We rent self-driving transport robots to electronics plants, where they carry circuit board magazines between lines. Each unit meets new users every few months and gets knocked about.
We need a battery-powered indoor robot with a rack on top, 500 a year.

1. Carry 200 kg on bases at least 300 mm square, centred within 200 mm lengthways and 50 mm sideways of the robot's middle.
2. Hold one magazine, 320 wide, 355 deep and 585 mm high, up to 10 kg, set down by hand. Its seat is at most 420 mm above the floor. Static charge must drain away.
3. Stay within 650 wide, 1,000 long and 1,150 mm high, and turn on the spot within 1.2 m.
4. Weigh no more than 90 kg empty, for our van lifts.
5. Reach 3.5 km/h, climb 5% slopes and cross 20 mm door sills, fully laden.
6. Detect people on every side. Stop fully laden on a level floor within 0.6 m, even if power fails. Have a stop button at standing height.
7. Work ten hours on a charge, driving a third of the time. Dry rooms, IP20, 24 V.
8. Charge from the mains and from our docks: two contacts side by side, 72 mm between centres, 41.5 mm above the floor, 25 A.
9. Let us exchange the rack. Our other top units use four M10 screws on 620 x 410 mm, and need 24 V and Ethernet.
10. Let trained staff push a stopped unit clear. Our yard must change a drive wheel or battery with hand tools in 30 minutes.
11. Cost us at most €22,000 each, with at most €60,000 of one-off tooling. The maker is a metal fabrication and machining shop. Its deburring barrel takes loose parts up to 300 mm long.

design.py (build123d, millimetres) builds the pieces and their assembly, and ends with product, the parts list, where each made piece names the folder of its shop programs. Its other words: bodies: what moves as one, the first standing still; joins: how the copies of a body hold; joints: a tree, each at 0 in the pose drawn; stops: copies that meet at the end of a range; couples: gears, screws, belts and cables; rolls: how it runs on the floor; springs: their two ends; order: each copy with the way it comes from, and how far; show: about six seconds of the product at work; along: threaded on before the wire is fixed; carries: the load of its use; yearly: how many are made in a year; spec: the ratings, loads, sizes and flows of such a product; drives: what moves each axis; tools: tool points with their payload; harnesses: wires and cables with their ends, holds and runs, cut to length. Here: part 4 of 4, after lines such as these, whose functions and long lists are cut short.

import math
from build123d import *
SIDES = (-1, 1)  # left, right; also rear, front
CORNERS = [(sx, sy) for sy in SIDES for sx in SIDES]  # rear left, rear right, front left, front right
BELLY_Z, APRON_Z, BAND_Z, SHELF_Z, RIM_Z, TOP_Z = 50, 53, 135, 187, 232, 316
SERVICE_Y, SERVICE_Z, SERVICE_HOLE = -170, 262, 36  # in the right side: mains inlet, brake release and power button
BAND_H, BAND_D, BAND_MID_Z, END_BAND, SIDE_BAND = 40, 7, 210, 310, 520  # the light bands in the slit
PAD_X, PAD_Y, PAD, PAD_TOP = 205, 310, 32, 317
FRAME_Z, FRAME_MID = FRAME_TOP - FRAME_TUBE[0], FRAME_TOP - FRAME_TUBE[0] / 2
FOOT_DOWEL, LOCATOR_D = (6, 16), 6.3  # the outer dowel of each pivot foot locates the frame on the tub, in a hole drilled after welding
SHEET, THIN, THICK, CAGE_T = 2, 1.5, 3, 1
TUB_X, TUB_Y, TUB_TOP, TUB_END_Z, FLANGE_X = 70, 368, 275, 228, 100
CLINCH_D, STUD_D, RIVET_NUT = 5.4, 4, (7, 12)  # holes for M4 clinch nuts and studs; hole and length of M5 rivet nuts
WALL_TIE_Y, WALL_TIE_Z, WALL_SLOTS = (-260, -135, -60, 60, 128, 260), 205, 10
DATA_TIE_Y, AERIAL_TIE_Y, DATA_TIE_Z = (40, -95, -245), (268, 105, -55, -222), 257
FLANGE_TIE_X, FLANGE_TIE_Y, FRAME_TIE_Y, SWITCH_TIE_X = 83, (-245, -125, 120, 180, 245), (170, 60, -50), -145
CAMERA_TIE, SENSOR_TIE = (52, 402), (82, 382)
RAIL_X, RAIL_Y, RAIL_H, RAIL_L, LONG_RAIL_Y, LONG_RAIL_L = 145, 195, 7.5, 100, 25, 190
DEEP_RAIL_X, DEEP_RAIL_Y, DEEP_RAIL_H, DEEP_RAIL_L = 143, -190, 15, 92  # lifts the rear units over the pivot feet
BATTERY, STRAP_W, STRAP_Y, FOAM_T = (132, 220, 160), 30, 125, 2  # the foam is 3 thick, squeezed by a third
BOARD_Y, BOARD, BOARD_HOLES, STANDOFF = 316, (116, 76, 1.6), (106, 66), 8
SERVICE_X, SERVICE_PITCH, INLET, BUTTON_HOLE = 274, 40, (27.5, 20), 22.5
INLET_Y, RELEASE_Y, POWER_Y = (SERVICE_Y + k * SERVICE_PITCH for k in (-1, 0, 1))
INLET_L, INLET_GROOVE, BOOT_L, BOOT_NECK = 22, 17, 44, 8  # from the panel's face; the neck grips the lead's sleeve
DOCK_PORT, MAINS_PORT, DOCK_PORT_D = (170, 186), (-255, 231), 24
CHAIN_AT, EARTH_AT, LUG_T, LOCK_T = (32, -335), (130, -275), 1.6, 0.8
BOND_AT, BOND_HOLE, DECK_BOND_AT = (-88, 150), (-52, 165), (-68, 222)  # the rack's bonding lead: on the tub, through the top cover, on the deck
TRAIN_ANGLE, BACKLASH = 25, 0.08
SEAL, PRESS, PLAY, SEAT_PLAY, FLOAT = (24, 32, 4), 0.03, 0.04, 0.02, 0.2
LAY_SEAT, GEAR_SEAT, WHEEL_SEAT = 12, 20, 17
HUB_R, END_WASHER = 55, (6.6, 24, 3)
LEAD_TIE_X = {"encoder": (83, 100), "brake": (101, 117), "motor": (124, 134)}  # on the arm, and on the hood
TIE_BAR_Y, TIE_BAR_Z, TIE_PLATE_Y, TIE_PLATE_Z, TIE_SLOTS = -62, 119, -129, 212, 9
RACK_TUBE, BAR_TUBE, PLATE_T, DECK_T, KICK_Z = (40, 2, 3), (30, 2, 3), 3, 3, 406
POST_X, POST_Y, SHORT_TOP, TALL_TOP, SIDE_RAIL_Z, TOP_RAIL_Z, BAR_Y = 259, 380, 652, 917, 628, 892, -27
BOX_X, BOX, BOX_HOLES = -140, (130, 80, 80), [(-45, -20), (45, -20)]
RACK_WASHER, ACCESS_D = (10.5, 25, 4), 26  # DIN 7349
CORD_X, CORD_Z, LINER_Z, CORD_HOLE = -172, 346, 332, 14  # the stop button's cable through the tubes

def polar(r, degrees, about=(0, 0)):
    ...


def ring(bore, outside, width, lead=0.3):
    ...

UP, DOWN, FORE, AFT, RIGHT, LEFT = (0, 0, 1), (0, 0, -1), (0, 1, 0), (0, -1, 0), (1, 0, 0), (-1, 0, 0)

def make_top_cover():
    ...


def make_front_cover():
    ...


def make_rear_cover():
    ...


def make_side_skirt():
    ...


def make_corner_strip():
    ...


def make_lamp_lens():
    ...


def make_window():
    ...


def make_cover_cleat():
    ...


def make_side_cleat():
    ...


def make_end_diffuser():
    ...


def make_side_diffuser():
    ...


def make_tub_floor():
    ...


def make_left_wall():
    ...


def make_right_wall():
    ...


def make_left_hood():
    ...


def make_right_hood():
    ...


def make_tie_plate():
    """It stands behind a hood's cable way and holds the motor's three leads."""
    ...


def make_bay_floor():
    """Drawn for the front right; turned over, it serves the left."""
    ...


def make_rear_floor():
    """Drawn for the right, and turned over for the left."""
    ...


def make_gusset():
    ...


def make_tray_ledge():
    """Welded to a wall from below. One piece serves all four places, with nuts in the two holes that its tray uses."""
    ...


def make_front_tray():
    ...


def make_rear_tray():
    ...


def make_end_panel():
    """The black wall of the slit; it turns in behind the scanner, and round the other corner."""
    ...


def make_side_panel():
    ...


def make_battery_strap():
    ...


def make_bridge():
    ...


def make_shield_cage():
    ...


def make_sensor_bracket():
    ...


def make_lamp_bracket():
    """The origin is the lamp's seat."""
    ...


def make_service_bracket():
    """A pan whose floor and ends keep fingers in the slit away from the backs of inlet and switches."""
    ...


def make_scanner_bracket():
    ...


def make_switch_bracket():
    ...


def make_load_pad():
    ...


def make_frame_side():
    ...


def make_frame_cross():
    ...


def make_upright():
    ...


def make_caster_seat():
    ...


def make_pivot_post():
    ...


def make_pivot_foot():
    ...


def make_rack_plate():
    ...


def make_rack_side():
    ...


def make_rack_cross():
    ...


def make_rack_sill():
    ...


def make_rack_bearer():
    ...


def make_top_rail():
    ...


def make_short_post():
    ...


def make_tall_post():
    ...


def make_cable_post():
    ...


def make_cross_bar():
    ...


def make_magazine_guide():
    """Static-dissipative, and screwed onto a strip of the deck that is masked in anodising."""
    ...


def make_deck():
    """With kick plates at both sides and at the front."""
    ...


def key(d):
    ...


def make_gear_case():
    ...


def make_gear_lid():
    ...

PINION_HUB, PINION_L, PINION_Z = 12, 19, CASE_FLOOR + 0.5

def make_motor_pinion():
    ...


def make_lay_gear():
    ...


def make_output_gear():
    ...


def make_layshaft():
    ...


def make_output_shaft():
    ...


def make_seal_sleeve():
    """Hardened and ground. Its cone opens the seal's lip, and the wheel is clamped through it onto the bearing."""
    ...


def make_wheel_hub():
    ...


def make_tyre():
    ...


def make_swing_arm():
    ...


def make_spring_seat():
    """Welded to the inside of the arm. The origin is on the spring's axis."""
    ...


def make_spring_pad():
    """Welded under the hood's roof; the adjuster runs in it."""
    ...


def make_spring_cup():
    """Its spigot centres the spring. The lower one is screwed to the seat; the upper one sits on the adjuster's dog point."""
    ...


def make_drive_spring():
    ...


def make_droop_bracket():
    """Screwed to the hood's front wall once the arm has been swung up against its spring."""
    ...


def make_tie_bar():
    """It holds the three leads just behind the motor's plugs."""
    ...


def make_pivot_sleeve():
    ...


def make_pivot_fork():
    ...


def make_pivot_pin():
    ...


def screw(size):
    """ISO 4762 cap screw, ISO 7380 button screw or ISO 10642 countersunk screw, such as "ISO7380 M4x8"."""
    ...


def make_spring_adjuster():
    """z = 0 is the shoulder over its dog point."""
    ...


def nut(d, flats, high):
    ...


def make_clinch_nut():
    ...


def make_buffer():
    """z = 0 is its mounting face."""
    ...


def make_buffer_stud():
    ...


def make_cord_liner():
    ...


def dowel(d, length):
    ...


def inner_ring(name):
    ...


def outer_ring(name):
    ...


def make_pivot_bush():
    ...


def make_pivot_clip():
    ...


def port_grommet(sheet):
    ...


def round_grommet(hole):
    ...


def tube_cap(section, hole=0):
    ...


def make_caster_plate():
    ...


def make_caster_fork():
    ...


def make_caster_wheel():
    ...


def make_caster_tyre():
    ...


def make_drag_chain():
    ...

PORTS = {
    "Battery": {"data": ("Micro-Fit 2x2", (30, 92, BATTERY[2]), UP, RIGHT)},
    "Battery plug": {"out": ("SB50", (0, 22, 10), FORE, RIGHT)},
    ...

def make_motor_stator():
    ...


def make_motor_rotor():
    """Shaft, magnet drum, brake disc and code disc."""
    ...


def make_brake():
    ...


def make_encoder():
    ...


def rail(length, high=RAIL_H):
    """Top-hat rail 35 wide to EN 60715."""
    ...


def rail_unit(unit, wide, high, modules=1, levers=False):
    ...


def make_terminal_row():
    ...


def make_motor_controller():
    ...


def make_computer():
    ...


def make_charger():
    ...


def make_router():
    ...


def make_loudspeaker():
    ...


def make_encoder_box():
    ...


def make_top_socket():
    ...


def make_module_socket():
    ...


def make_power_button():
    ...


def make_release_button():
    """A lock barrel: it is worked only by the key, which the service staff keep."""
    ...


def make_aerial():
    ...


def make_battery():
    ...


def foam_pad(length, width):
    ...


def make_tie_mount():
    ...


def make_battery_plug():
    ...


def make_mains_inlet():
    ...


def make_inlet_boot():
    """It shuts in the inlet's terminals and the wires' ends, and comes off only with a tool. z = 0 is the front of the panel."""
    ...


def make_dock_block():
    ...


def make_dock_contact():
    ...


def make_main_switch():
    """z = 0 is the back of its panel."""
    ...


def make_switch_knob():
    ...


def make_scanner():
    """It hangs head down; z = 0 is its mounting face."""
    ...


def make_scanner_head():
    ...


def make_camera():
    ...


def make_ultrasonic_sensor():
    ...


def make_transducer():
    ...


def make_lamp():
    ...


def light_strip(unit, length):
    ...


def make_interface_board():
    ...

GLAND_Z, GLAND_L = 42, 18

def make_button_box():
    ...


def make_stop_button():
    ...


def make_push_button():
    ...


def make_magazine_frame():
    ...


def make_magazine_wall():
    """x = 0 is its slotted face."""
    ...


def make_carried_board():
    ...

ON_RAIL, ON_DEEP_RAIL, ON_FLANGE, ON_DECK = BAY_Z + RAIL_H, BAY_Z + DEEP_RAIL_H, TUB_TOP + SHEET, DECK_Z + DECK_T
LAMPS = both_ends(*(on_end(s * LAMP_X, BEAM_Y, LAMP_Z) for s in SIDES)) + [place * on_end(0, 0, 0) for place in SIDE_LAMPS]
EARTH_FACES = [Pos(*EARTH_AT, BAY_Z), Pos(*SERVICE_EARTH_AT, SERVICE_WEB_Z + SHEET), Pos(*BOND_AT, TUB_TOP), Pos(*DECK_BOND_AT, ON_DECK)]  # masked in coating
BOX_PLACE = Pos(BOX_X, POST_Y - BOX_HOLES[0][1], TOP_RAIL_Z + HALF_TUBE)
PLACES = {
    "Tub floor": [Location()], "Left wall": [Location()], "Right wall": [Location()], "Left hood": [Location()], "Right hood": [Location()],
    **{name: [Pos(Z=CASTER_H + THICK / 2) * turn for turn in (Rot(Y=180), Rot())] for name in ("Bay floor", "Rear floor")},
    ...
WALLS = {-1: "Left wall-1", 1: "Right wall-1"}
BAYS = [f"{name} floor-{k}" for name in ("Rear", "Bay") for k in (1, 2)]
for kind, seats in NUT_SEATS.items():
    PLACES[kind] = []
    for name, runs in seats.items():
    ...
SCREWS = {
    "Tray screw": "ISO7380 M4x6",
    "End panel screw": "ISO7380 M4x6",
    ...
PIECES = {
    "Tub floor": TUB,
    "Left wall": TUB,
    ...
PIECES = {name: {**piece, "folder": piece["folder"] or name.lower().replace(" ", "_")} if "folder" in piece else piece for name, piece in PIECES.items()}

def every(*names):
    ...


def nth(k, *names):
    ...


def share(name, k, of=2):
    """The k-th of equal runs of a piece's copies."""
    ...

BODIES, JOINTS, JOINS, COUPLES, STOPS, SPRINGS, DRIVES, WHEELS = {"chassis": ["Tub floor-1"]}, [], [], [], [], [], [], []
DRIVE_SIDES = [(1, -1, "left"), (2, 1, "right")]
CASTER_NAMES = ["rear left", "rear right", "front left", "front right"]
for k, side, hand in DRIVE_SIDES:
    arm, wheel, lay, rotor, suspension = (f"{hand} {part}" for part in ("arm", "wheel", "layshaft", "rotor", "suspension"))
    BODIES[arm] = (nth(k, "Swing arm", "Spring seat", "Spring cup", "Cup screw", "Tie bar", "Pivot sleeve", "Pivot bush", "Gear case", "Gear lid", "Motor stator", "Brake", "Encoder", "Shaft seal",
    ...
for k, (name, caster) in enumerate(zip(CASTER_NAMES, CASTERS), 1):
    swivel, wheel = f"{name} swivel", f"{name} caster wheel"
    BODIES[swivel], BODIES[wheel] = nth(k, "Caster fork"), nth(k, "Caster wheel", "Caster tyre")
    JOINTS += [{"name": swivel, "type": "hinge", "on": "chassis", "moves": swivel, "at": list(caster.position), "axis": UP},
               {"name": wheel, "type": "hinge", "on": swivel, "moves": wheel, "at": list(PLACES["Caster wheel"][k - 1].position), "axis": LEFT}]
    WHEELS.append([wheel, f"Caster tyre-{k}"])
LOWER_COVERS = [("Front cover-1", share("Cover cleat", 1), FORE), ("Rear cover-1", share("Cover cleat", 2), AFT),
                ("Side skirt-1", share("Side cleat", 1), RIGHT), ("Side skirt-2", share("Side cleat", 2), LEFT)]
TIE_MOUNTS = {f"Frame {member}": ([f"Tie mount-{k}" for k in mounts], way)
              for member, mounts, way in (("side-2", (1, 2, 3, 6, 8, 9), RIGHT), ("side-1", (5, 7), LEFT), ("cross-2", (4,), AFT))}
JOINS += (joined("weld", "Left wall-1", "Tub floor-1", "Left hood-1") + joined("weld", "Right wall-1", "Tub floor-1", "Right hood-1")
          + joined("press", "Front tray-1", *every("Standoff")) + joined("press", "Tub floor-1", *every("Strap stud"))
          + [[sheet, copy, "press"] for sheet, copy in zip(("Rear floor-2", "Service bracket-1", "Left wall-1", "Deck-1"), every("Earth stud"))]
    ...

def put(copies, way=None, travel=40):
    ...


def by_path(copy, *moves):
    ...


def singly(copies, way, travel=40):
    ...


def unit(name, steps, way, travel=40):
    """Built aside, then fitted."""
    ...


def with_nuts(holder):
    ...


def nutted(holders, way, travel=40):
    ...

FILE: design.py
def drive_steps(k, side, hand):
    out, inward = (side, 0, 0), (-side, 0, 0)
    pin_way = list(Plane(PLACES["Pinion pin"][k - 1]).z_dir)
    key_way = (0, *polar(1, TRAIN_ANGLE))
    motor = put(nth(k, "Motor stator", "Motor rotor", "Brake", "Encoder")) + put(f"Motor pinion-{k}", out) + put(f"Pinion pin-{k}", pin_way, 20)
    lay = (put(f"Layshaft-{k}") + put(f"Lay key-{k}", key_way, 15) + put(f"Lay gear-{k}", inward)
           + put(nth(k, "Lay bearing outer", "Lay bearing inner"), inward) + put(nth(k + 2, "Lay bearing outer", "Lay bearing inner"), out))
    output = (put(f"Output shaft-{k}") + put(f"Gear key-{k}", key_way, 15) + put(f"Output gear-{k}", inward)
              + put(nth(k, "Tail bearing outer", "Tail bearing inner"), inward) + put(nth(k, "Wheel bearing outer", "Wheel bearing inner"), out, 50))
    lid = put(f"Gear lid-{k}") + put(f"Shaft seal-{k}", out)
    arm = (put(f"Swing arm-{k}") + put(nth(k, "Pivot sleeve", "Tie bar", "Spring seat"), inward)
           + put(f"Pivot bush-{k}", out) + put(f"Pivot bush-{k + 2}", inward) + singly(nth(k, "Spring cup", "Cup screw"), UP))
    # The outer rings slide into their seats, and the seats' floors keep them there.
    drive = (put(f"Gear case-{k}") + put(share("Case dowel", k), out)
             + unit(f"{hand} gears in mesh", output + unit(f"{hand} lay gears", lay, key_way), out) + unit(f"{hand} lid", lid, out, 70)
             + unit(f"{hand} swing arm", arm, out, 140) + put(share("Case screw", k), inward, 60)
             + unit(f"{hand} motor", motor, inward) + put(share("Motor screw", k), out, 60) + put(f"Seal sleeve-{k}", out, 60) + put(f"Wheel key-{k}", key_way, 15)
             + unit(f"{hand} drive wheel", put(f"Wheel hub-{k}") + [{"put": [f"Tyre-{k}"], "in_place": "poured"}], out)  # injected round the hub
             + singly(nth(k, "Wheel washer", "Lock washer", "Wheel screw"), out) + singly([f"Drive spring-{k}", f"Spring cup-{k + 2}"], UP))
    droop = put(f"Droop bracket-{k}") + put(nth(k + 2, "Buffer", "Buffer stud"), UP, 60)
    # The arm is pinned while it hangs with its spring free; the adjuster brings up the preload last.
    return (put(f"Pivot fork-{k}", DOWN, 120) + put(share("Fork screw", k), DOWN, 120)
            + unit(f"{hand} drive", drive, DOWN, 170) + put(f"Pivot pin-{k}", out, 90) + put(f"Pivot clip-{k}", DOWN)
            + unit(f"{hand} droop stop", droop, DOWN, 90) + put(share("Droop screw", k), FORE) + singly(nth(k, "Spring adjuster", "Adjuster nut"), UP, 160))


def caster_steps(*casters):
    return [step for k in casters
            for step in put(nth(k, "Caster plate", "Caster fork", "Caster wheel", "Caster tyre"), DOWN, 160) + put(share("Caster screw", k, 4), DOWN, 170)]


def end_steps(k, way, name):
    back = tuple(-v for v in way)
    scanner = put(nth(k, "Scanner", "Scanner head")) + put(f"Scanner bracket-{k}", UP) + put(share("Scanner screw", k), UP)
    sensors = put(f"Sensor bracket-{k}") + (put(every("Camera"), UP) + put(every("Camera screw"), DOWN, 70) if k == 1 else [])
    for n in (2 * k - 1, 2 * k):
        sensors += put(nth(n, "Ultrasonic sensor", "Transducer"), way) + put(f"Lamp-{n}", way) + put(nth(n, "Sensor nut", "Lamp nut"), back, 90)
    sensors += put(f"Aerial-{k}", way) + put(f"Lamp nut-{len(LAMPS) + k}", back, 90)
    return (put(f"End panel-{k}", way, 90) + put(share("End panel screw", k), way) + singly(nth(k, "End light strip", "End diffuser"), way)
            + unit(f"{name} scanner", scanner, way, 120) + put(share("Hanger screw", 4 - k, 3), way, 120) + unit(f"{name} sensors", sensors, way, 100))


ORDER = (with_nuts("Tub floor-1") + put(every("Strap stud"), DOWN)
         + [step for k, side, hand in DRIVE_SIDES
            for step in unit(f"{hand} wall", with_nuts(WALLS[side]) + nutted(every("Tray ledge")[k - 1::2], (-side, 0, 0)), (side, 0, 0))]
         + nutted(["Left hood-1", *BAYS[::2]], LEFT, 200) + nutted(["Right hood-1", *BAYS[1::2]], RIGHT, 200) + put(every("Gusset") + ["Earth stud-1"], DOWN, 110)
         + put("Tie plate-1", LEFT, 130) + put("Tie plate-2", RIGHT, 130) + put(every("Spring pad"), DOWN, 140) + put("Earth stud-3", DOWN, 15)
         + put(share("Wall grommet", 1), RIGHT, 15) + put(share("Wall grommet", 2), LEFT, 15) + put(every("Hood grommet"), DOWN, 140) + put(every("Dock grommet"), RIGHT)
         + [step for k in (1, 2) for step in put(nth(k, "Buffer", "Buffer stud"), DOWN, 150)] + put(every("Buffer nut"), UP)
         + put(every("Dock block", "Dock contact"), DOWN) + put(every("Dock screw"), UP, 240) + singly(["Drag chain-1", "Chain screw-1"], DOWN, 60)
         + unit("front tray", with_nuts("Front tray-1") + put(every("Standoff"), DOWN) + put("Interface board-1", UP) + put(every("Board screw"), UP), UP, 160)
         + nutted(["Rear tray-1"], UP, 160) + put(every("Tray screw"), UP, 160)
         + put(every("Deep rail", "Short rail", "Long rail"), UP, 130) + put(every("Rail screw"), UP, 130)
         + put(every("Breaker", "Latching relay", "Charge relay", "Converter", "Terminal row"), UP, 130)
         + put(every("Motor controller", "Computer", "Charger"), UP, 130) + put(every("Router", "Loudspeaker"), LEFT, 190) + put(every("Unit screw"), UP, 140)
         + unit("load frame", put("Load pad-1") + singly(["Frame cross-2", "Load pad-2", "Frame side-1", "Frame side-2", "Load pad-3", "Frame cross-1", "Load pad-4"], UP)
                + put(every("Upright", "Pivot post"), DOWN) + put(every("Side panel"), DOWN, 90) + put(every("Caster seat", "Pivot foot"), DOWN)
                + put(every("Lamp bracket")[::2], LEFT) + put(every("Lamp bracket")[1::2], RIGHT)
                + [step for holder in every("Frame cross", "Frame side") for step in with_nuts(holder)[1:]]
                + [step for mounts, way in TIE_MOUNTS.values() for step in put(mounts, way, 90)]
                + put(every("Fork dowel"), DOWN)
                + [step for k, (sx, _) in enumerate(CORNERS, 5) for step in put(f"Lamp-{k}", (sx, 0, 0)) + put(f"Lamp nut-{k}", (-sx, 0, 0), 15)], UP, 160)
         + put(every("Contactor", "Safety controller"), UP, 160) + [step for drive in DRIVE_SIDES for step in drive_steps(*drive)]
         + singly(nth(1, "Side light strip", "Side diffuser"), RIGHT, 60) + singly(nth(2, "Side light strip", "Side diffuser"), LEFT, 60)
         + caster_steps(1, 2) + put(every("Top socket", "Module socket"), UP, 60) + put(share("Socket screw", 1), AFT, 50) + put(share("Socket screw", 2), RIGHT, 50)
         + unit("service panel", put("Service bracket-1") + by_path("Earth stud-2", (0, 0, -15), (-40, 0, 0))
                + put(every("Release button", "Power button"), RIGHT) + put(every("Switch nut")[1:], LEFT), RIGHT, 60)
         # The inlet is wired in front of the panel and snapped in; then its boot is pushed up the lead.
         + put(every("Service screw"), RIGHT, 70) + put("Mains inlet-1", RIGHT) + by_path("Inlet boot-1", (-15, 0, 0), (0, 0, 8), (-63, 0, 0), (0, 0, 70))
         + put(every("Earth washer")[:2], UP, 160) + put(every("Earth nut")[:2], UP, 160)
         + unit("main switch", put("Switch bracket-1") + put("Main switch-1", (1, 1, 0), 15) + singly(["Switch nut-1", "Switch knob-1"], (-1, -1, 0)), AFT, 90)
         + put(share("Hanger screw", 1, 3), AFT, 100) + end_steps(1, FORE, "front") + end_steps(2, AFT, "rear") + put(every("Bracket screw"), UP, 50)
         + put("Battery pad-1", RIGHT) + put("Battery pad-2", LEFT)
         + put(every("Battery", "Battery plug"), UP, 270)
         + unit("strap", put("Battery strap-1") + put("Strap pad-1", DOWN, 170), UP, 270) + put(every("Strap nut"), UP, 280)
         + nutted(["Bridge-1"], UP, 50) + put("Encoder box-1", UP, 50) + put(every("Bridge screw"), UP, 50) + put("Shield cage-1", UP, 130) + put(every("Cage screw"), UP, 50)
         + singly(nth(3, "Earth washer", "Earth nut"), UP)
         + [step for cover, cleats, way in LOWER_COVERS for step in unit(cover.lower().replace("-", " "), put(cover) + put(cleats, tuple(-v for v in way), 70), way, 110)]
         + put(every("Cover screw"), DOWN, 160) + caster_steps(3, 4)
         + unit("top cover", put("Top cover-1") + put(share("Window", 1, 4) + ["White lens-1", "White lens-2"], FORE) + put(share("Window", 2, 4) + ["White lens-3", "Red lens-1"], AFT)
                + put(share("Window", 3, 4) + ["White lens-4", "White lens-5"], RIGHT) + put(share("Window", 4, 4) + ["White lens-6", "White lens-7"], LEFT)
                + [step for k, (sx, sy) in enumerate(CORNERS, 1) for step in put(f"Corner strip-{k}", (sx, sy, 0))], UP, 100)
         + unit("rack", put("Rack side-1") + singly([*every("Rack bearer"), "Rack cross-2", "Rack side-2", *every("Short post", "Cable post", "Tall post"), "Rack cross-1", "Rack sill-1"], DOWN, 620)
                + put("Rack plate-1", DOWN) + singly(["Deck-1", "Rack side-3", "Rack side-4", "Rack cross-3", "Top rail-1", "Cross bar-1"], UP, 580)
                + with_nuts("Deck-1")[1:] + put("Earth stud-4", DOWN, 60)  # pressed in after anodising
                + put(every("Post cap", "Cable cap"), UP) + put("Bar cap-1", LEFT) + put("Bar cap-2", RIGHT) + put(every("Cord grommet", "Cord liner"), FORE, 120)
                + put(every("Button box", "Stop button", "Reset button"), UP) + put(every("Box screw"), DOWN, 60), UP, 60)
         + put(every("Rack washer"), UP, 110) + put(every("Rack screw"), UP, 110) + singly(nth(4, "Earth washer", "Earth nut"), UP)
         + put(every("Magazine guide"), UP) + put(every("Guide screw"), UP) + put(every("Magazine frame", "Magazine wall", "Carried board"), UP, 700))


# BAT, 24 V 30 A: battery, the breaker's first pole, main switch. From there MAIN feeds the contactors and the latching relay.
# CHG, 24 V 30 A: battery, the breaker's second pole, terminal row. The charger (20 A fuse) and, through the charge relay, the dock (30 A fuse) feed it,
#   so the robot charges while it is off, and nothing feeds past the open main switch.
# DRIVE, 24 V 20 A (40 A peak): two contactors in series, then the motor controller.
# BUS, 24 V 15 A: latching relay to the terminal row, for the converter (6.3 A fuse), the module socket (3.15 A) and the motor controller's logic and precharge (2 A).
# +24V, 5 A: converter to computer, router, interface board (2 A fuses) and safety controller (3.15 A), which feeds scanners, encoders and RELEASE.
# V24 and +5V, 1 A each: interface board to lamps, light strips, charge relay, amplifier and ultrasonic sensors. The cameras take USB power.
# BRAKE+, 24 V 0.8 A: the motor controller's brake output, through a make contact of each contactor and the release key switch, to both brakes.
# RELEASE, 24 V 0.8 A: a safe output, from which that switch feeds the brakes instead while its key is turned, so that the robot can be pushed.
#   It is dead when the robot or the main switch is off. The stop button, or a speed over 0.3 m/s, drops it until the reset button is pressed.
# The power button grounds the latching relay's set coil, so it starts a dead robot; the board senses it, and grounds the release coil to shut down.
# On a scanner's signal or the stop button the safety controller orders a ramp by HALT, watches the speed, and then drops both STO inputs. After the stop button,
#   on a missed ramp, the release key or a plugged-in charger it drops both contactors too, and they cut the brake coils. It reports to the computer over the router.
# PE and static charge: inlet, service bracket, tub and charger are wired together. The magazine drains through its guides and their screws to the deck,
#   through the rack's bonding lead to the tub, and from there through the drag chain and the casters to the floor.

BAND = ["V24", "RED", "GREEN", "BLUE"]
BOARD_PLUGS = {  # series, place and turn on the board, nets
    "J1": ("XH", 50, -12, 90, ["+24V", "GND", "BUTTON", "LATCH", "V24", "CHARGE", "BUTTON", "GND"]),
    "J2": ("XH", 0, 30, 0, ["V24", "FRONT", "V24", "FRONT", "+5V", "ECHO1", "GND", "+5V", "ECHO2", "GND"]),
    "J3": ("XH", 22, -30, 0, ["V24", "BACK", "V24", "TAIL", "+5V", "ECHO3", "GND", "+5V", "ECHO4", "GND"]),
    "J4": ("XH", -51, 0, 90, [*BAND, "V24", "LEFT", "SPEAKER_P", "SPEAKER_N"]),
    "J5": ("PH", -20, 0, 90, [None, "USB_DM", "USB_DP", "GND", "GND"]),
    "J6": ("PH", 50, 15, 90, [*BAND, *BAND, "V24", "RIGHT"]),
    "J7": ("PH", 41, 12, 90, [*BAND, "V24", "LEFT", "V24", "RIGHT"]),
}


def xyz(vector):
    return [round(v, 3) for v in vector]


def end(copy, port, *only):
    """A bought unit's port in the product's frame; of a row of terminals, all or only these."""
    name, number = copy.rsplit("-", 1)
    plug, mouth, way, row, *pins = PORTS[name][port]
    plane = Plane(PLACES[name][int(number) - 1] * Plane(mouth, x_dir=row, z_dir=way).location)
    found = {"on": copy, "by": plug, "at": xyz(plane.origin), "out": xyz(plane.z_dir), "row": xyz(plane.x_dir)}
    if not pins:
        return {**found, "keyed": "marked sleeve and length of lead"}
    count, pitch = pins
    spots = {str(k): plane.origin + plane.x_dir * (k - (count + 1) / 2) * pitch for k in only or range(1, count + 1)}
    return {**found, "at": xyz(sum(spots.values(), Vector()) / len(spots)), "pins": {k: xyz(p) for k, p in spots.items()}}


def on_board(ref):
    return {"board": "Interface board-1", "ref": ref}


def earth(k, out):
    return {"on": f"Earth stud-{k}", "by": "ring M4", "at": xyz(EARTH_FACES[k - 1].position), "out": out, "row": UP}


def wall_tie(side, y, off, z=WALL_TIE_Z):
    return {"tie": WALLS[side], "at": [side * (TUB_X + off), y, z], "along": FORE}


def data_ties(side):
    return {f"t{k}": wall_tie(side, y, 4, DATA_TIE_Z) for k, y in enumerate(DATA_TIE_Y, 1)}


def flange_tie(side, y, off):
    return {"tie": WALLS[side], "at": [side * FLANGE_TIE_X, y, TUB_TOP + off], "along": FORE}


def cross_tie(k, drop=7):
    return {"tie": f"Tie mount-{k}", "at": xyz(PLACES["Tie mount"][k - 1].position - (0, 0, drop)), "along": RIGHT}


def joint_ties(k, side, lead, r):
    """One tie on each side of the suspension."""
    arm_x, hood_x = LEAD_TIE_X[lead]
    return {"arm": {"tie": f"Tie bar-{k}", "at": [side * arm_x, TIE_BAR_Y, TIE_BAR_Z + r], "along": FORE},
            "hood": {"tie": f"Tie plate-{k}", "at": [side * hood_x, TIE_PLATE_Y + r, TIE_PLATE_Z], "along": UP}}


def breakout(at, way):
    return {"at": at, "along": way}


def harness(name, ends, runs, wires=(), cables=(), holds=None, after="Bridge screw-1"):
    return {"name": name, "after": after, "ends": ends, "holds": holds or {}, "runs": runs, "wires": list(wires), "cables": list(cables)}


COLOURS = ["brown", "blue", "white", "grey", "yellow", "green", "violet", "orange", "pink", "red", "black", "turquoise"]


def strands(a, first_a, b, first_b, nets, size="AWG24", amps=0.1):
    """Wires between consecutive pins of two ends."""
    def colour(k, net):
        return "black" if net in ("GND", "PACK-", "DOCK-") else "red" if net in ("PACK+", "DOCK+", "CHG", "BUS", "+24V", "V24", "+5V") else COLOURS[k]
    return [[net, f"{a}.{first_a + k}", f"{b}.{first_b + k}", f"{size} {colour(k, net)}", amps] for k, net in enumerate(nets)]


def leads(name, a, b, way, nets, size="AWG24", amps=0.1, cover=None, **words):
    run = ["a", *way, "b"]
    return harness(name, {"a": a, "b": b}, [{"via": run, "cover": cover} if cover else run], strands("a", 1, "b", 1, nets, size, amps), **words)


def cable(name, a, b, way, kind, d, nets=(), amps=0.3, **words):
    cores = {"cores": [[net, str(k), str(k), COLOURS[k - 1], amps] for k, net in enumerate(nets, 1) if net]} if nets else {"amps": amps}
    return harness(name, {"a": a, "b": b}, [["a", *way, "b"]], cables=[{"kind": kind, "d": d, "from": "a", "to": "b", **cores}], **words)


def braided(*run):
    return {"via": list(run), "cover": "braid"}


def sensor_ends(k):
    return {f"{short}{n}": end(copy, "in") for short, name in (("lamp", "Lamp"), ("sonar", "Ultrasonic sensor")) for n, copy in enumerate(every(name)[2 * k - 2:2 * k], 1)}


def sensor_holds(k):
    sy, (x, y) = 3 - 2 * k, SENSOR_TIE
    ties = {f"s{n}": {"tie": f"Sensor bracket-{k}", "at": [sy * sx * x, sy * y, TUB_TOP - 3], "along": RIGHT} for n, sx in enumerate(SIDES, 1)}
    return {"y": breakout([0, sy * 372, 248], (0, sy, 0)), **ties}


def sensor_runs(sy):
    return [run for n, sx in enumerate(SIDES, 1) for run in (["y", 95, [sy * sx * 30, sy * 388, 258], f"s{n}"], [f"s{n}", 90, [sy * sx * 140, sy * 382, 260], f"lamp{n}"],
                                                             [f"s{n}", 68, [sy * sx * 104, sy * 382, 245], f"sonar{n}"])]


def sensor_wires(ref):
    nets = BOARD_PLUGS[ref][4]
    return [wire for name, a, b in (("lamp1", 0, 2), ("lamp2", 2, 4), ("sonar1", 4, 7), ("sonar2", 7, 10)) for wire in strands("board", a + 1, name, 1, nets[a:b])]


HEAVY = "6 mm2 silicone"  # never more than three in a bundle
FEEDBACK = ["ENC5V", "ENC0V", "A", "B", "HALL1", "HALL2", "HALL3"]
SCANNER_NETS = ["SCAN24V", "GND", "OSSD1", "OSSD2", "FIELD_A1", "FIELD_A2", "FIELD_B1", "FIELD_B2"]
STOP_NETS = ["TEST1", "STOP1", "TEST2", "STOP2", "TEST3", "RESET"]

HARNESSES = [
    leads("Battery leads", end("Battery plug-1", "out"), end("Breaker-1", "in"), [220, [-42, 135, 228], [-69, 162, 248], [-110, 164, 256], [-158, 172, 262]], ["PACK+", "PACK-"], HEAVY, 25),
    leads("Battery data", end("Battery-1", "data"), end("Computer-1", "battery"), [125, [26, 110, 234], [8, 150, 206]], ["CAN_H", "CAN_L", "CAN_0V"], cover="twisted"),
    harness("Main supply",
            {"breaker": end("Breaker-1", "out"), "relay": end("Latching relay-1", "in"), "switch": end("Main switch-1", "main"),
             "k1": end("Contactor-1", "main"), "k2": end("Contactor-2", "main"), "plus": end("Motor controller-1", "supply", 1), "minus": end("Motor controller-1", "supply", 2)},
            [["relay", 100, [-80, 185, 188], "t1"], ["breaker", 60, "t1"], ["t1", 71, "t2", 125, "t3", 78, "t4", 130, "t5"],
             ["minus", 70, [-86, 22, 197], "t2"], ["plus", 70, [-86, -22, 197], "t3"], ["k2", 48, "t4"], ["k1", 61, "t5"],
             ["switch", 100, [-188, -343, 267], "t6", 135, [-110, -308, 250], [-84, -290, 212], "t5"]],
            [[net, a, b, f"{HEAVY} {'black' if net == 'GND' else 'red'}", amps] for net, a, b, amps in (
                ("BAT", "breaker.1", "switch.1", 25), ("MAIN", "switch.2", "relay.1", 9), ("MAIN", "switch.3", "k1.1", 20),
                ("DRIVE", "k2.1", "plus.1", 20), ("GND", "breaker.2", "minus.2", 20))],
            holds={**{f"t{k}": wall_tie(-1, y, 7) for k, y in enumerate(WALL_TIE_Y[-2::-1], 1)}, "t6": cross_tie(4, 12)}),
    harness("Row supply", {"breaker": end("Breaker-1", "charge"), "relay": end("Latching relay-1", "out"), "row": end("Terminal row-1", "power")},
            [["breaker", 72, [-96, 186, 250], "y"], ["relay", 85, [-98, 200, 252], "y"], ["y", 240, [0, 176, 228], [69, 162, 231], [86, 110, 228], "row"]],
            strands("breaker", 1, "row", 1, ["CHG", "GND"], HEAVY, 25) + strands("relay", 1, "row", 3, ["BUS"], "2.5 mm2 silicone", 9),
            holds={"y": breakout([-58, 184, 234], [1, 0, -0.3])}),
    leads("Contactor link", end("Contactor-1", "link"), end("Contactor-2", "link"), [75, [-176, DEEP_RAIL_Y, 270]], ["LINK"], HEAVY, 20),
    leads("Charger leads", end("Charger-1", "out"), end("Terminal row-1", "charger"), [235, [36, -170, 246], [69, -156, 240], [82, -110, 228], [86, -45, 226]], ["CHG", "GND"], "4 mm2 silicone", 15),
    harness("Mains leads",
            {"inlet": end("Mains inlet-1", "out"), "charger": end("Charger-1", "mains"), "tub": earth(1, AFT), "panel": earth(2, AFT)},
            [{"via": ["inlet", 22, "boot", 48, "t", 80, "y", 185, [TUB_X, *MAINS_PORT], [12, -255, 246], "charger"], "cover": "sleeve"}, ["y", 145, [135, -290, 225], [130, -320, 185], "tub"],
             ["t", 85, [212, -262, 272], [236, -263, 279], "panel"]],
            [[net, a, b, f"1 mm2 600 V {colour}", 4] for net, a, b, colour in (
                ("L", "inlet.1", "charger.1", "brown"), ("N", "inlet.3", "charger.3", "blue"),
                *(("PE", a, b, "green-yellow") for a, b in (("inlet.2", "panel.1"), ("panel.1", "tub.1"), ("tub.1", "charger.2"))))],
            holds={"boot": {"by": "Inlet boot-1", "at": [SERVICE_X - BOOT_L - BOOT_NECK / 2, INLET_Y, SERVICE_Z], "along": LEFT, "after": "Inlet boot-1"},
                   "t": {**cross_tie(9, 9), "along": AFT}, "y": breakout([150, -256, 238], LEFT)}, after="@service panel"),
    harness("Rack bond", {"tub": earth(3, RIGHT), "deck": {**earth(4, LEFT), "after": "Rack screw-1"}},
            [["tub", 175, [-56, 153, 288], [*BOND_HOLE, TOP_Z], [-76, 192, 334], [-100, 216, 346], "deck"]], [["PE", "tub.1", "deck.1", "1.5 mm2 flex green-yellow"]]),
    leads("Dock leads", end("Dock block-1", "out"), {**end("Charge relay-1", "in"), "after": "Charge relay-1"},
          [375, [8, 300, 98], [28, 160, 110], [30, 126, 150], [38, 152, 183], [69, *DOCK_PORT]], ["DOCK+", "DOCK-"], HEAVY, 25, after="Dock screw-1"),
    leads("Charge link", end("Charge relay-1", "out"), end("Terminal row-1", "dock"), [125, [171, 128, 274]], ["CHG", "GND"], HEAVY, 25),

    *(leads(f"{hand.capitalize()} motor", end(f"Motor stator-{k}", "phases"), end("Motor controller-1", hand), [37, "arm", 140, [side * 128, -110, 142], "hood", *way],
            ["U", "V", "W"], "1.5 mm2 silicone", 10, holds=joint_ties(k, side, "motor", 4))
      for (k, side, hand), way in zip(DRIVE_SIDES, ([155, [-142, -105, 248], [-163, -48, 256]],
                                                    [435, [114, -138, 248], [69, -148, 251], [-69, -148, 251], [-120, -110, 262], [-136, -35, 258]]))),
    *(leads(f"{hand.capitalize()} brake", end(f"Brake-{k}", "coil"), end("Terminal row-1", f"{hand} brake"), [55, "arm", 140, [side * 108, -110, 140], "hood", *way],
            ["BRAKE+", "GND"], "AWG22 silicone", 0.4, holds=joint_ties(k, side, "brake", 2.5))
      for (k, side, hand), way in zip(DRIVE_SIDES, ([365, [-102, -138, 236], [-69, -145, 234], [69, -143, 232], [88, -105, 245], [115, -42, 262]],
                                                    [130, [120, -105, 252], [126, -62, 262]]))),
    *(cable(f"{hand.capitalize()} encoder", end(f"Encoder-{k}", "out"), end("Encoder box-1", hand),
            [70, "arm", 135, [side * 90, -110, 142], "hood", 210, [side * 108, -120, 264], [side * 90, -98, 298], [side * 42, -64, 293]],
            "8x0.08 screened robot cable", 4.6, FEEDBACK, 0.05, holds=joint_ties(k, side, "encoder", 3)) for k, side, hand in DRIVE_SIDES),
    leads("Motor feedback", end("Encoder box-1", "feedback"), end("Motor controller-1", "feedback"), [320, [0, 80, 280], [-35, 135, 252], [-69, 143, 236], [-92, 100, 240], [-128, 66, 248]],
          [f"{hand}_{net}" for hand in "LR" for net in FEEDBACK[1:]], "AWG26", 0.05, "braid"),
    leads("Speed signals", end("Encoder box-1", "speed"), end("Safety controller-1", "speed"), [330, [10, -90, 298], [83, -195, 302], [150, -222, 294]],
          ["ENC5V", "ENC0V", "L_A", "L_B", "R_A", "R_B"], "AWG26", 0.1, "braid"),
    harness("Control",
            {"board": on_board("J1"), "converter": end("Converter-1", "all"), "computer": end("Computer-1", "supply"), "charge": end("Charge relay-1", "coil"),
             "row": end("Terminal row-1", "control"), "safety": end("Safety controller-1", "io"), "latch": end("Latching relay-1", "coil"), "top": end("Top socket-1", "in"),
             "k1": end("Contactor-1", "coil"), "k2": end("Contactor-2", "coil"), "router": end("Router-1", "supply"), "module": end("Module socket-1", "in"),
             "aux": end("Safety controller-1", "aux"), "drive": end("Motor controller-1", "io"), "charger": end("Charger-1", "inhibit"),
             "power": end("Power button-1", "contacts"), "release": end("Release button-1", "contacts")},
            [["board", 165, [52, 290, 235], [58, 278, 276], "r1"], ["r1", 70, "r2", 90, "r3"], braided("r3", 275, [FLANGE_TIE_X, 0, 287], "r4"),
             ["converter", 75, [110, 212, 272], "r2"], ["computer", 75, [60, 210, 288], "r2"], ["charge", 95, [110, 162, 274], "r3"], ["row", 115, [118, 70, 274], "r3"],
             ["safety", 90, [108, -165, 280], "r4"], braided("r3", 235, [55, 162, 284], [-50, 196, 284], "l1"), ["latch", 90, [-110, 220, 270], "l1"], ["top", 50, [-88, 270, 286], "l1"],
             braided("r4", 245, [50, -165, 284], [-50, -195, 284], "l2"), ["k2", 115, [-108, -180, 280], "l2"], ["k1", 80, [-108, -212, 276], "l2"],
             ["router", 150, [-128, -280, 262], "l2"], ["module", 145, [-108, 175, 292], "l1"], ["charger", 160, [30, -200, 262], [66, -160, 290], "r4"],
             ["l2", 125, "l3", 145, [-112, -95, 272], [-116, -50, 250], "drive"], ["aux", 150, [160, -180, 284], [110, -155, 292], "r4"],
             braided("r4", 150, [100, -96, 280], [150, -110, 266], "y"), ["y", 50, "power"], ["y", 70, [228, -150, 262], "release"]],
            strands("row", 1, "converter", 1, ["BUS", "GND", "+24V", "GND"], "0.75 mm2", 4)
            + [wire for k, load in enumerate(("computer", "router", "board", "safety")) for wire in strands("row", 5 + 2 * k, load, 1, ["+24V", "GND"], "AWG22", 1.6 if load == "safety" else 1)]
            + strands("board", 3, "latch", 1, ["BUTTON", "LATCH"]) + strands("board", 5, "charge", 1, ["V24", "CHARGE"]) + strands("board", 7, "power", 1, ["BUTTON", "GND"])
            + strands("safety", 3, "top", 1, STOP_NETS) + strands("safety", 9, "k1", 1, ["K1+", "K1-", "TEST4", "K1_OPEN"]) + strands("safety", 13, "k2", 1, ["K2+", "K2-", "TEST5", "K2_OPEN"])
            + strands("aux", 1, "drive", 1, ["HALT", "STO1", "STO2", "STO_0V"]) + strands("aux", 5, "release", 4, ["TEST6", "BRAKED"]) + strands("aux", 7, "charger", 1, ["TEST7", "UNPLUGGED"])
            + strands("row", 13, "module", 1, ["BUS", "GND"], "AWG20", 3)
            + [[net, a, b, f"AWG22 {colour}", 0.8] for net, a, b, colour in (
                ("BUS", "row.15", "drive.5", "red"), ("BRAKE_OUT", "drive.6", "k1.5", "orange"), ("BRAKE_K1", "k1.6", "k2.5", "violet"),
                ("BRAKE_K2", "k2.6", "release.1", "pink"), ("RELEASE", "aux.9", "release.2", "yellow"), ("BRAKE+", "release.3", "row.16", "brown"))],
            holds={"y": breakout([196, POWER_Y, SERVICE_Z], RIGHT),
                   **{name: flange_tie(side, FLANGE_TIE_Y[k], off) for name, side, k, off in (
                       ("r1", 1, 4, 6), ("r2", 1, 3, 7), ("r3", 1, 2, 7), ("r4", 1, 1, 7), ("l1", -1, 4, 6), ("l2", -1, 0, 7), ("l3", -1, 1, 4))}}),
    harness("Front sensors", {"board": on_board("J2"), **sensor_ends(1)}, [["board", 100, [0, 348, 230], "y"], *sensor_runs(1)], sensor_wires("J2"), holds=sensor_holds(1)),
    harness("Rear sensors", {"board": on_board("J3"), "lights": on_board("J7"), **sensor_ends(2), "strip": end("End light strip-2", "in"), "left": end("Lamp-5", "in"), "right": end("Lamp-6", "in")},
            [braided("board", 80, [40, 284, 198], "t1", 155, [58, 215, 218], [69, 186, 228], [80, 160, 216], "t2", 68, "t3", 122, "t4", 76, "t5",
                     150, [80, -160, 216], [69, -186, 228], [58, -215, 220], "t6", 130, [40, -300, 220], [5, -340, 222], "x"), ["lights", 100, [48, 312, 200], "t1"],
             ["x", 32, "y"], ["x", 150, [-69, -342, 229], [-118, -346, 216], "strip"], *sensor_runs(-1),
             *(["x", 245, [sx * 30, -352, 240], [sx * 69, -335, 230], [sx * 150, -296, 246], f"{hand} tie", 65, hand] for _, sx, hand in DRIVE_SIDES)],
            sensor_wires("J3") + strands("lights", 1, "strip", 1, BAND) + strands("lights", 5, "left", 1, ["V24", "LEFT"]) + strands("lights", 7, "right", 1, ["V24", "RIGHT"]),
            holds={"x": breakout([0, -348, 232], [0, -1, 1]), **sensor_holds(2),
                   **{f"{hand} tie": cross_tie(k + 4) for k, _, hand in DRIVE_SIDES},
                   **{f"t{n}": wall_tie(1, y, -7 if n in (1, 6) else 5) for n, y in enumerate(WALL_TIE_Y[::-1], 1)}}),
    harness("Left lights", {"board": on_board("J4"), "strip": end("Side light strip-2", "in"), "lamp": end("Lamp-7", "in"), "speaker": end("Loudspeaker-1", "in")},
            [["board", 100, [-54, 312, 222], "y"], ["y", 150, [-170, 265, 222], "strip"], ["y", 80, [-128, 324, 218], "speaker"], ["y", 140, [-165, 284, 246], "t", 65, "lamp"]],
            strands("board", 1, "strip", 1, BAND) + strands("board", 5, "lamp", 1, ["V24", "LEFT"]) + strands("board", 7, "speaker", 1, ["SPEAKER_P", "SPEAKER_N"]),
            holds={"y": breakout([-90, 310, 230], LEFT), "t": cross_tie(7)}),
    harness("Right lights", {"board": on_board("J6"), "side": end("Side light strip-1", "in"), "front": end("End light strip-1", "in"), "lamp": end("Lamp-8", "in")},
            [["board", 105, [52, 324, 222], "y"], ["y", 150, [170, 268, 222], "side"], ["y", 75, [124, 335, 218], "front"], ["y", 145, [165, 284, 246], "t", 65, "lamp"]],
            strands("board", 1, "side", 1, BAND) + strands("board", 5, "front", 1, BAND) + strands("board", 9, "lamp", 1, ["V24", "RIGHT"]),
            holds={"y": breakout([90, 316, 230], RIGHT), "t": cross_tie(8)}),
    cable("Front scanner", end("Scanner-1", "safety"), end("Safety controller-1", "front"),
          [455, [-69, 338, 252], [69, 336, 250], [150, 305, 258], "t1", 113, "t2", 113, "t3", 160, [182, -130, 296]], "8x0.14 cable", 5, SCANNER_NETS,
          holds={f"t{k}": {"tie": f"Tie mount-{k}", "at": [PAD_X, y, FRAME_Z - 8], "along": FORE} for k, y in enumerate(FRAME_TIE_Y, 1)}),
    cable("Rear scanner", end("Scanner-2", "safety"), end("Safety controller-1", "rear"), [150, [108, -322, 264], [110, -255, 276]], "8x0.14 cable", 5, SCANNER_NETS),
    cable("Front scanner data", end("Scanner-1", "data"), end("Computer-1", "front scanner"), [145, [-100, 338, 242], [-69, 324, 240], [-44, 298, 236]], "USB cable", 4),
    cable("Rear scanner data", end("Computer-1", "rear scanner"), end("Scanner-2", "data"),
          [160, [69, 146, 250], [86, 105, 256], "t1", 137, "t2", 158, [80, -170, 262], "t3", 145, [84, -315, 250]], "USB cable", 4, holds=data_ties(1)),
    *(cable(f"{hand.capitalize()} camera", end(f"Camera-{k}", "right" if side < 0 else "left"), end("Computer-1", f"{hand} camera"),
            [51, "t", 160, [side * 20, 388, 282], [side * 18, 340, 266]], "USB cable", 4,
            holds={"t": {"tie": "Sensor bracket-1", "at": [side * CAMERA_TIE[0], CAMERA_TIE[1], ON_FLANGE + 3], "along": RIGHT}}) for k, side, hand in DRIVE_SIDES),
    cable("Board data", end("Computer-1", "board"), on_board("J5"), [85, [-10, 303, 203]], "USB cable", 4, BOARD_PLUGS["J5"][4][:4], 0.05),
    cable("Drive data", end("Computer-1", "drive"), end("Motor controller-1", "data"), [280, [-30, 152, 250], [-69, 146, 244], [-90, 100, 252], [-112, 50, 262], [-150, 30, 268]], "USB cable", 4),
    cable("Network", end("Computer-1", "network"), end("Router-1", "network"),
          [230, [-10, 146, 258], [-69, 147, 252], [-84, 100, 260], "t1", 137, "t2", 158, [-80, -170, 262], "t3", 145, [-92, -290, 264], [-121, -325, 240]], "Cat6", 5, holds=data_ties(-1)),
    cable("Safety network", end("Safety controller-1", "network"), end("Router-1", "safety"), [320, [105, -285, 212], [69, -304, 234], [-69, -318, 238], [-120, -308, 236]], "Cat6", 5),
    cable("Module network", end("Module socket-1", "network"), end("Computer-1", "module"), [150, [-80, 130, 286], [-38, 142, 266]], "Cat6", 5),
    cable("Rear aerial", end("Router-1", "rear"), end("Aerial-2", "in"), [170, [-92, -328, 226], [-69, -330, 240], [-15, -360, 262]], "coax", 2.5),
    cable("Front aerial", end("Aerial-1", "in"), end("Router-1", "front"),
          [150, [-15, 365, 262], [-55, 310, 262], "t1", 166, "t2", 163, "t3", 170, "t4", 180, [-58, -280, 250], [-69, -302, 246], [-108, -285, 232]], "coax", 2.5,
          holds={f"t{k}": wall_tie(-1, y, -4, DATA_TIE_Z) for k, y in enumerate(AERIAL_TIE_Y, 1)}),
    cable("Stop button", {"on": "Button box-1", "by": "lead", "at": xyz((BOX_PLACE * Pos(-BOX[0] / 2 - GLAND_L, 0, GLAND_Z)).position), "out": LEFT},
          {**end("Top socket-1", "top"), "exit": AFT, "fitted_in_place": True},
          [1115, [-254, 386, 948], [-POST_X, POST_Y, 915], [-POST_X, POST_Y, SIDE_RAIL_Z], [-POST_X, POST_Y - 6, 380], [-POST_X, 400, CORD_Z], [-216, 432, 338], [CORD_X, 400, LINER_Z], [CORD_X, PAD_Y, LINER_Z],
           [CORD_X - 6, 240, LINER_Z], [-155, 210, LINER_Z]],
          "6x0.14 cable", 5, STOP_NETS, 0.05, after="Box screw-1"),
]


if __name__ == "__main__":
    def placed(name, piece):
        return [place * piece for place in PLACES[name]]

    def screws(name):
        return placed(name, screw(SCREWS[name]))

    assembly = Compound(children=[
        *placed("Tub floor", make_tub_floor()),  # Tub floor
        *placed("Left wall", make_left_wall()),  # Left wall
        *placed("Right wall", make_right_wall()),  # Right wall
        *placed("Left hood", make_left_hood()),  # Left hood
        *placed("Right hood", make_right_hood()),  # Right hood
        *placed("Bay floor", make_bay_floor()),  # Bay floor
        *placed("Rear floor", make_rear_floor()),  # Rear floor
        *placed("Tie plate", make_tie_plate()),  # Tie plate
        *placed("Gusset", make_gusset()),  # Gusset
        *placed("Tray ledge", make_tray_ledge()),  # Tray ledge
        *placed("Spring pad", make_spring_pad()),  # Spring pad
        *placed("Front tray", make_front_tray()),  # Front tray
        *placed("Rear tray", make_rear_tray()),  # Rear tray
        *placed("Battery strap", make_battery_strap()),  # Battery strap
        *placed("Bridge", make_bridge()),  # Bridge
        *placed("Shield cage", make_shield_cage()),  # Shield cage
        *placed("End panel", make_end_panel()),  # End panel
        *placed("Side panel", make_side_panel()),  # Side panel
        *placed("Sensor bracket", make_sensor_bracket()),  # Sensor bracket
        *placed("Scanner bracket", make_scanner_bracket()),  # Scanner bracket
        *placed("Switch bracket", make_switch_bracket()),  # Switch bracket
        *placed("Service bracket", make_service_bracket()),  # Service bracket
        *placed("Lamp bracket", make_lamp_bracket()),  # Lamp bracket
        *placed("Load pad", make_load_pad()),  # Load pad
        *placed("Frame side", make_frame_side()),  # Frame side
        *placed("Frame cross", make_frame_cross()),  # Frame cross
        *placed("Upright", make_upright()),  # Upright
        *placed("Pivot post", make_pivot_post()),  # Pivot post
        *placed("Pivot foot", make_pivot_foot()),  # Pivot foot
        *placed("Caster seat", make_caster_seat()),  # Caster seat
        *placed("Caster plate", make_caster_plate()),  # Caster plate
        *placed("Caster fork", make_caster_fork()),  # Caster fork
        *placed("Caster wheel", make_caster_wheel()),  # Caster wheel
        *placed("Caster tyre", make_caster_tyre()),  # Caster tyre
        *placed("Gear case", make_gear_case()),  # Gear case
        *placed("Gear lid", make_gear_lid()),  # Gear lid
        *placed("Case dowel", dowel(4, 30)),  # Case dowel
        *placed("Motor stator", make_motor_stator()),  # Motor stator
        *placed("Motor rotor", make_motor_rotor()),  # Motor rotor
        *placed("Brake", make_brake()),  # Brake
        *placed("Encoder", make_encoder()),  # Encoder
        *placed("Motor pinion", make_motor_pinion()),  # Motor pinion
        *placed("Pinion pin", ring(1.2, 2, PINION_HUB, 0.1)),  # Pinion pin
        *placed("Layshaft", make_layshaft()),  # Layshaft
        *placed("Lay gear", make_lay_gear()),  # Lay gear
        *placed("Output shaft", make_output_shaft()),  # Output shaft
        *placed("Output gear", make_output_gear()),  # Output gear
        *placed("Lay key", key(LAY_SEAT)),  # Lay key
        *placed("Gear key", key(GEAR_SEAT)),  # Gear key
        *placed("Wheel key", key(WHEEL_SEAT)),  # Wheel key
        *placed("Lay bearing inner", inner_ring("6900")),  # Lay bearing inner
        *placed("Lay bearing outer", outer_ring("6900")),  # Lay bearing outer
        *placed("Tail bearing inner", inner_ring("6902")),  # Tail bearing inner
        *placed("Tail bearing outer", outer_ring("6902")),  # Tail bearing outer
        *placed("Wheel bearing inner", inner_ring("6003")),  # Wheel bearing inner
        *placed("Wheel bearing outer", outer_ring("6003")),  # Wheel bearing outer
        *placed("Shaft seal", ring(SEAL[0] - 0.4, SEAL[1] + 0.2, SEAL[2])),  # Shaft seal
        *placed("Seal sleeve", make_seal_sleeve()),  # Seal sleeve
        *placed("Wheel hub", make_wheel_hub()),  # Wheel hub
        *placed("Tyre", make_tyre()),  # Tyre
        *placed("Wheel washer", ring(*END_WASHER)),  # Wheel washer
        *placed("Lock washer", ring(6.4, 11, LOCK_T, 0.1)),  # Lock washer
        *placed("Swing arm", make_swing_arm()),  # Swing arm
        *placed("Tie bar", make_tie_bar()),  # Tie bar
        *placed("Spring seat", make_spring_seat()),  # Spring seat
        *placed("Spring cup", make_spring_cup()),  # Spring cup
        *placed("Drive spring", make_drive_spring()),  # Drive spring
        *placed("Spring adjuster", make_spring_adjuster()),  # Spring adjuster
        *placed("Adjuster nut", nut(10, 16, 5)),  # Adjuster nut
        *placed("Droop bracket", make_droop_bracket()),  # Droop bracket
        *placed("Pivot sleeve", make_pivot_sleeve()),  # Pivot sleeve
        *placed("Pivot fork", make_pivot_fork()),  # Pivot fork
        *placed("Fork dowel", dowel(*FOOT_DOWEL)),  # Fork dowel
        *placed("Pivot bush", make_pivot_bush()),  # Pivot bush
        *placed("Pivot pin", make_pivot_pin()),  # Pivot pin
        *placed("Pivot clip", make_pivot_clip()),  # Pivot clip
        *placed("Buffer", make_buffer()),  # Buffer
        *placed("Buffer stud", make_buffer_stud()),  # Buffer stud
        *placed("Buffer nut", nut(6, 10, 7)),  # Buffer nut
        *placed("Battery", make_battery()),  # Battery
        *placed("Battery plug", make_battery_plug()),  # Battery plug
        *placed("Battery pad", foam_pad(180, 100)),  # Battery pad
        *placed("Strap pad", foam_pad(200, STRAP_W)),  # Strap pad
        *placed("Strap stud", dowel(STUD_D, 10)),  # Strap stud
        *placed("Strap nut", nut(4, 7, 5)),  # Strap nut
        *placed("Earth stud", dowel(STUD_D, 12)),  # Earth stud
        *placed("Clinch nut", make_clinch_nut()),  # Clinch nut
        *placed("Rivet nut", ring(5, *RIVET_NUT, 0.2)),  # Rivet nut
        *placed("Tie mount", make_tie_mount()),  # Tie mount
        *placed("Deep rail", rail(DEEP_RAIL_L, DEEP_RAIL_H)),  # Deep rail
        *placed("Short rail", rail(RAIL_L)),  # Short rail
        *placed("Long rail", rail(LONG_RAIL_L)),  # Long rail
        *placed("Breaker", rail_unit("Breaker", 54, 60, 3, levers=True)),  # Breaker
        *placed("Latching relay", rail_unit("Latching relay", 36, 60)),  # Latching relay
        *placed("Contactor", rail_unit("Contactor", 45, 70)),  # Contactor
        *placed("Charge relay", rail_unit("Charge relay", 36, 70)),  # Charge relay
        *placed("Converter", rail_unit("Converter", 50, 76, 2)),  # Converter
        *placed("Safety controller", rail_unit("Safety controller", 90, 72, 4)),  # Safety controller
        *placed("Terminal row", make_terminal_row()),  # Terminal row
        *placed("Motor controller", make_motor_controller()),  # Motor controller
        *placed("Computer", make_computer()),  # Computer
        *placed("Charger", make_charger()),  # Charger
        *placed("Router", make_router()),  # Router
        *placed("Aerial", make_aerial()),  # Aerial
        *placed("Loudspeaker", make_loudspeaker()),  # Loudspeaker
        *placed("Encoder box", make_encoder_box()),  # Encoder box
        *placed("Interface board", make_interface_board()),  # Interface board
        *placed("Standoff", ring(3, 4.2, STANDOFF, 0.1)),  # Standoff
        *placed("Wall grommet", port_grommet(SHEET)),  # Wall grommet
        *placed("Hood grommet", port_grommet(THICK)),  # Hood grommet
        *placed("Mains inlet", make_mains_inlet()),  # Mains inlet
        *placed("Inlet boot", make_inlet_boot()),  # Inlet boot
        *placed("Earth washer", ring(4.3, 8, LOCK_T, 0.1)),  # Earth washer
        *placed("Earth nut", nut(4, 7, 3.2)),  # Earth nut
        *placed("Dock block", make_dock_block()),  # Dock block
        *placed("Dock contact", make_dock_contact()),  # Dock contact
        *placed("Drag chain", make_drag_chain()),  # Drag chain
        *placed("Top socket", make_top_socket()),  # Top socket
        *placed("Module socket", make_module_socket()),  # Module socket
        *placed("Power button", make_power_button()),  # Power button
        *placed("Release button", make_release_button()),  # Release button
        *placed("Main switch", make_main_switch()),  # Main switch
        *placed("Switch nut", nut(22, 27, 4)),  # Switch nut
        *placed("Switch knob", make_switch_knob()),  # Switch knob
        *placed("Scanner", make_scanner()),  # Scanner
        *placed("Scanner head", make_scanner_head()),  # Scanner head
        *placed("Camera", make_camera()),  # Camera
        *placed("Ultrasonic sensor", make_ultrasonic_sensor()),  # Ultrasonic sensor
        *placed("Transducer", make_transducer()),  # Transducer
        *placed("Sensor nut", nut(18, 24, 4)),  # Sensor nut
        *placed("Lamp", make_lamp()),  # Lamp
        *placed("Lamp nut", nut(10, 14, 5)),  # Lamp nut
        *placed("End light strip", light_strip("End light strip", END_BAND)),  # End light strip
        *placed("Side light strip", light_strip("Side light strip", SIDE_BAND)),  # Side light strip
        *placed("End diffuser", make_end_diffuser()),  # End diffuser
        *placed("Side diffuser", make_side_diffuser()),  # Side diffuser
        *placed("Top cover", make_top_cover()),  # Top cover
        *placed("Front cover", make_front_cover()),  # Front cover
        *placed("Rear cover", make_rear_cover()),  # Rear cover
        *placed("Side skirt", make_side_skirt()),  # Side skirt
        *placed("Cover cleat", make_cover_cleat()),  # Cover cleat
        *placed("Side cleat", make_side_cleat()),  # Side cleat
        *placed("Corner strip", make_corner_strip()),  # Corner strip
        *placed("White lens", make_lamp_lens()),  # White lens
        *placed("Red lens", make_lamp_lens()),  # Red lens
        *placed("Window", make_window()),  # Window
        *placed("Rack plate", make_rack_plate()),  # Rack plate
        *placed("Deck", make_deck()),  # Deck
        *placed("Rack side", make_rack_side()),  # Rack side
        *placed("Rack cross", make_rack_cross()),  # Rack cross
        *placed("Rack sill", make_rack_sill()),  # Rack sill
        *placed("Rack bearer", make_rack_bearer()),  # Rack bearer
        *placed("Top rail", make_top_rail()),  # Top rail
        *placed("Short post", make_short_post()),  # Short post
        *placed("Tall post", make_tall_post()),  # Tall post
        *placed("Cable post", make_cable_post()),  # Cable post
        *placed("Cross bar", make_cross_bar()),  # Cross bar
        *placed("Rack washer", ring(*RACK_WASHER)),  # Rack washer
        *placed("Post cap", tube_cap(RACK_TUBE)),  # Post cap
        *placed("Cable cap", tube_cap(RACK_TUBE, 8)),  # Cable cap
        *placed("Bar cap", tube_cap(BAR_TUBE)),  # Bar cap
        *placed("Dock grommet", round_grommet(DOCK_PORT_D)),  # Dock grommet
        *placed("Cord grommet", round_grommet(CORD_HOLE)),  # Cord grommet
        *placed("Cord liner", make_cord_liner()),  # Cord liner
        *placed("Button box", make_button_box()),  # Button box
        *placed("Stop button", make_stop_button()),  # Stop button
        *placed("Reset button", make_push_button()),  # Reset button
        *placed("Magazine guide", make_magazine_guide()),  # Magazine guide
        *placed("Magazine frame", make_magazine_frame()),  # Magazine frame
        *placed("Magazine wall", make_magazine_wall()),  # Magazine wall
        *placed("Carried board", make_carried_board()),  # Carried board
        *screws("Tray screw"),  # Tray screw
        *screws("End panel screw"),  # End panel screw
        *screws("Rail screw"),  # Rail screw
        *screws("Unit screw"),  # Unit screw
        *screws("Bridge screw"),  # Bridge screw
        *screws("Cage screw"),  # Cage screw
        *screws("Chain screw"),  # Chain screw
        *screws("Cover screw"),  # Cover screw
        *screws("Board screw"),  # Board screw
        *screws("Camera screw"),  # Camera screw
        *screws("Dock screw"),  # Dock screw
        *screws("Scanner screw"),  # Scanner screw
        *screws("Hanger screw"),  # Hanger screw
        *screws("Bracket screw"),  # Bracket screw
        *screws("Service screw"),  # Service screw
        *screws("Socket screw"),  # Socket screw
        *screws("Motor screw"),  # Motor screw
        *screws("Box screw"),  # Box screw
        *screws("Case screw"),  # Case screw
        *screws("Wheel screw"),  # Wheel screw
        *screws("Guide screw"),  # Guide screw
        *screws("Cup screw"),  # Cup screw
        *screws("Droop screw"),  # Droop screw
        *screws("Fork screw"),  # Fork screw
        *screws("Caster screw"),  # Caster screw
        *screws("Rack screw"),  # Rack screw
    ])

product = {
    "name": "Autonomous mobile transport robot with magazine rack",
    "yearly": 500,
    "pieces": PIECES,
    "bodies": BODIES,
    "joins": JOINS,
    "joints": JOINTS,
    "stops": STOPS,
    "springs": SPRINGS,
    "couples": COUPLES,
    "drives": DRIVES,
    "rolls": {"along": FORE, "wheels": WHEELS},
    "harnesses": HARNESSES,
    "order": ORDER,
    "tools": [{"on": "Deck-1", "at": [0, 0, ON_DECK], "payload_kg": 200}],
    "carries": [{"on": ["Deck-1"], "newtons": 1962}],
    "show": [{"light": True, "seconds": 0.4},
             {"move": {"roll": 800}, "seconds": 2.6},
             {"move": {"roll": 680, **{f"{name} swivel": 180 * sx for name, (sx, _) in zip(CASTER_NAMES, CORNERS)}}, "seconds": 1.2},
             {"move": {"roll": 250}, "seconds": 1.6}],
    "spec": {"grams": 67000 + 14000,
             "size": [580, 890, None], "volts": 24, "ip": 20, "run_hours": 10},
}
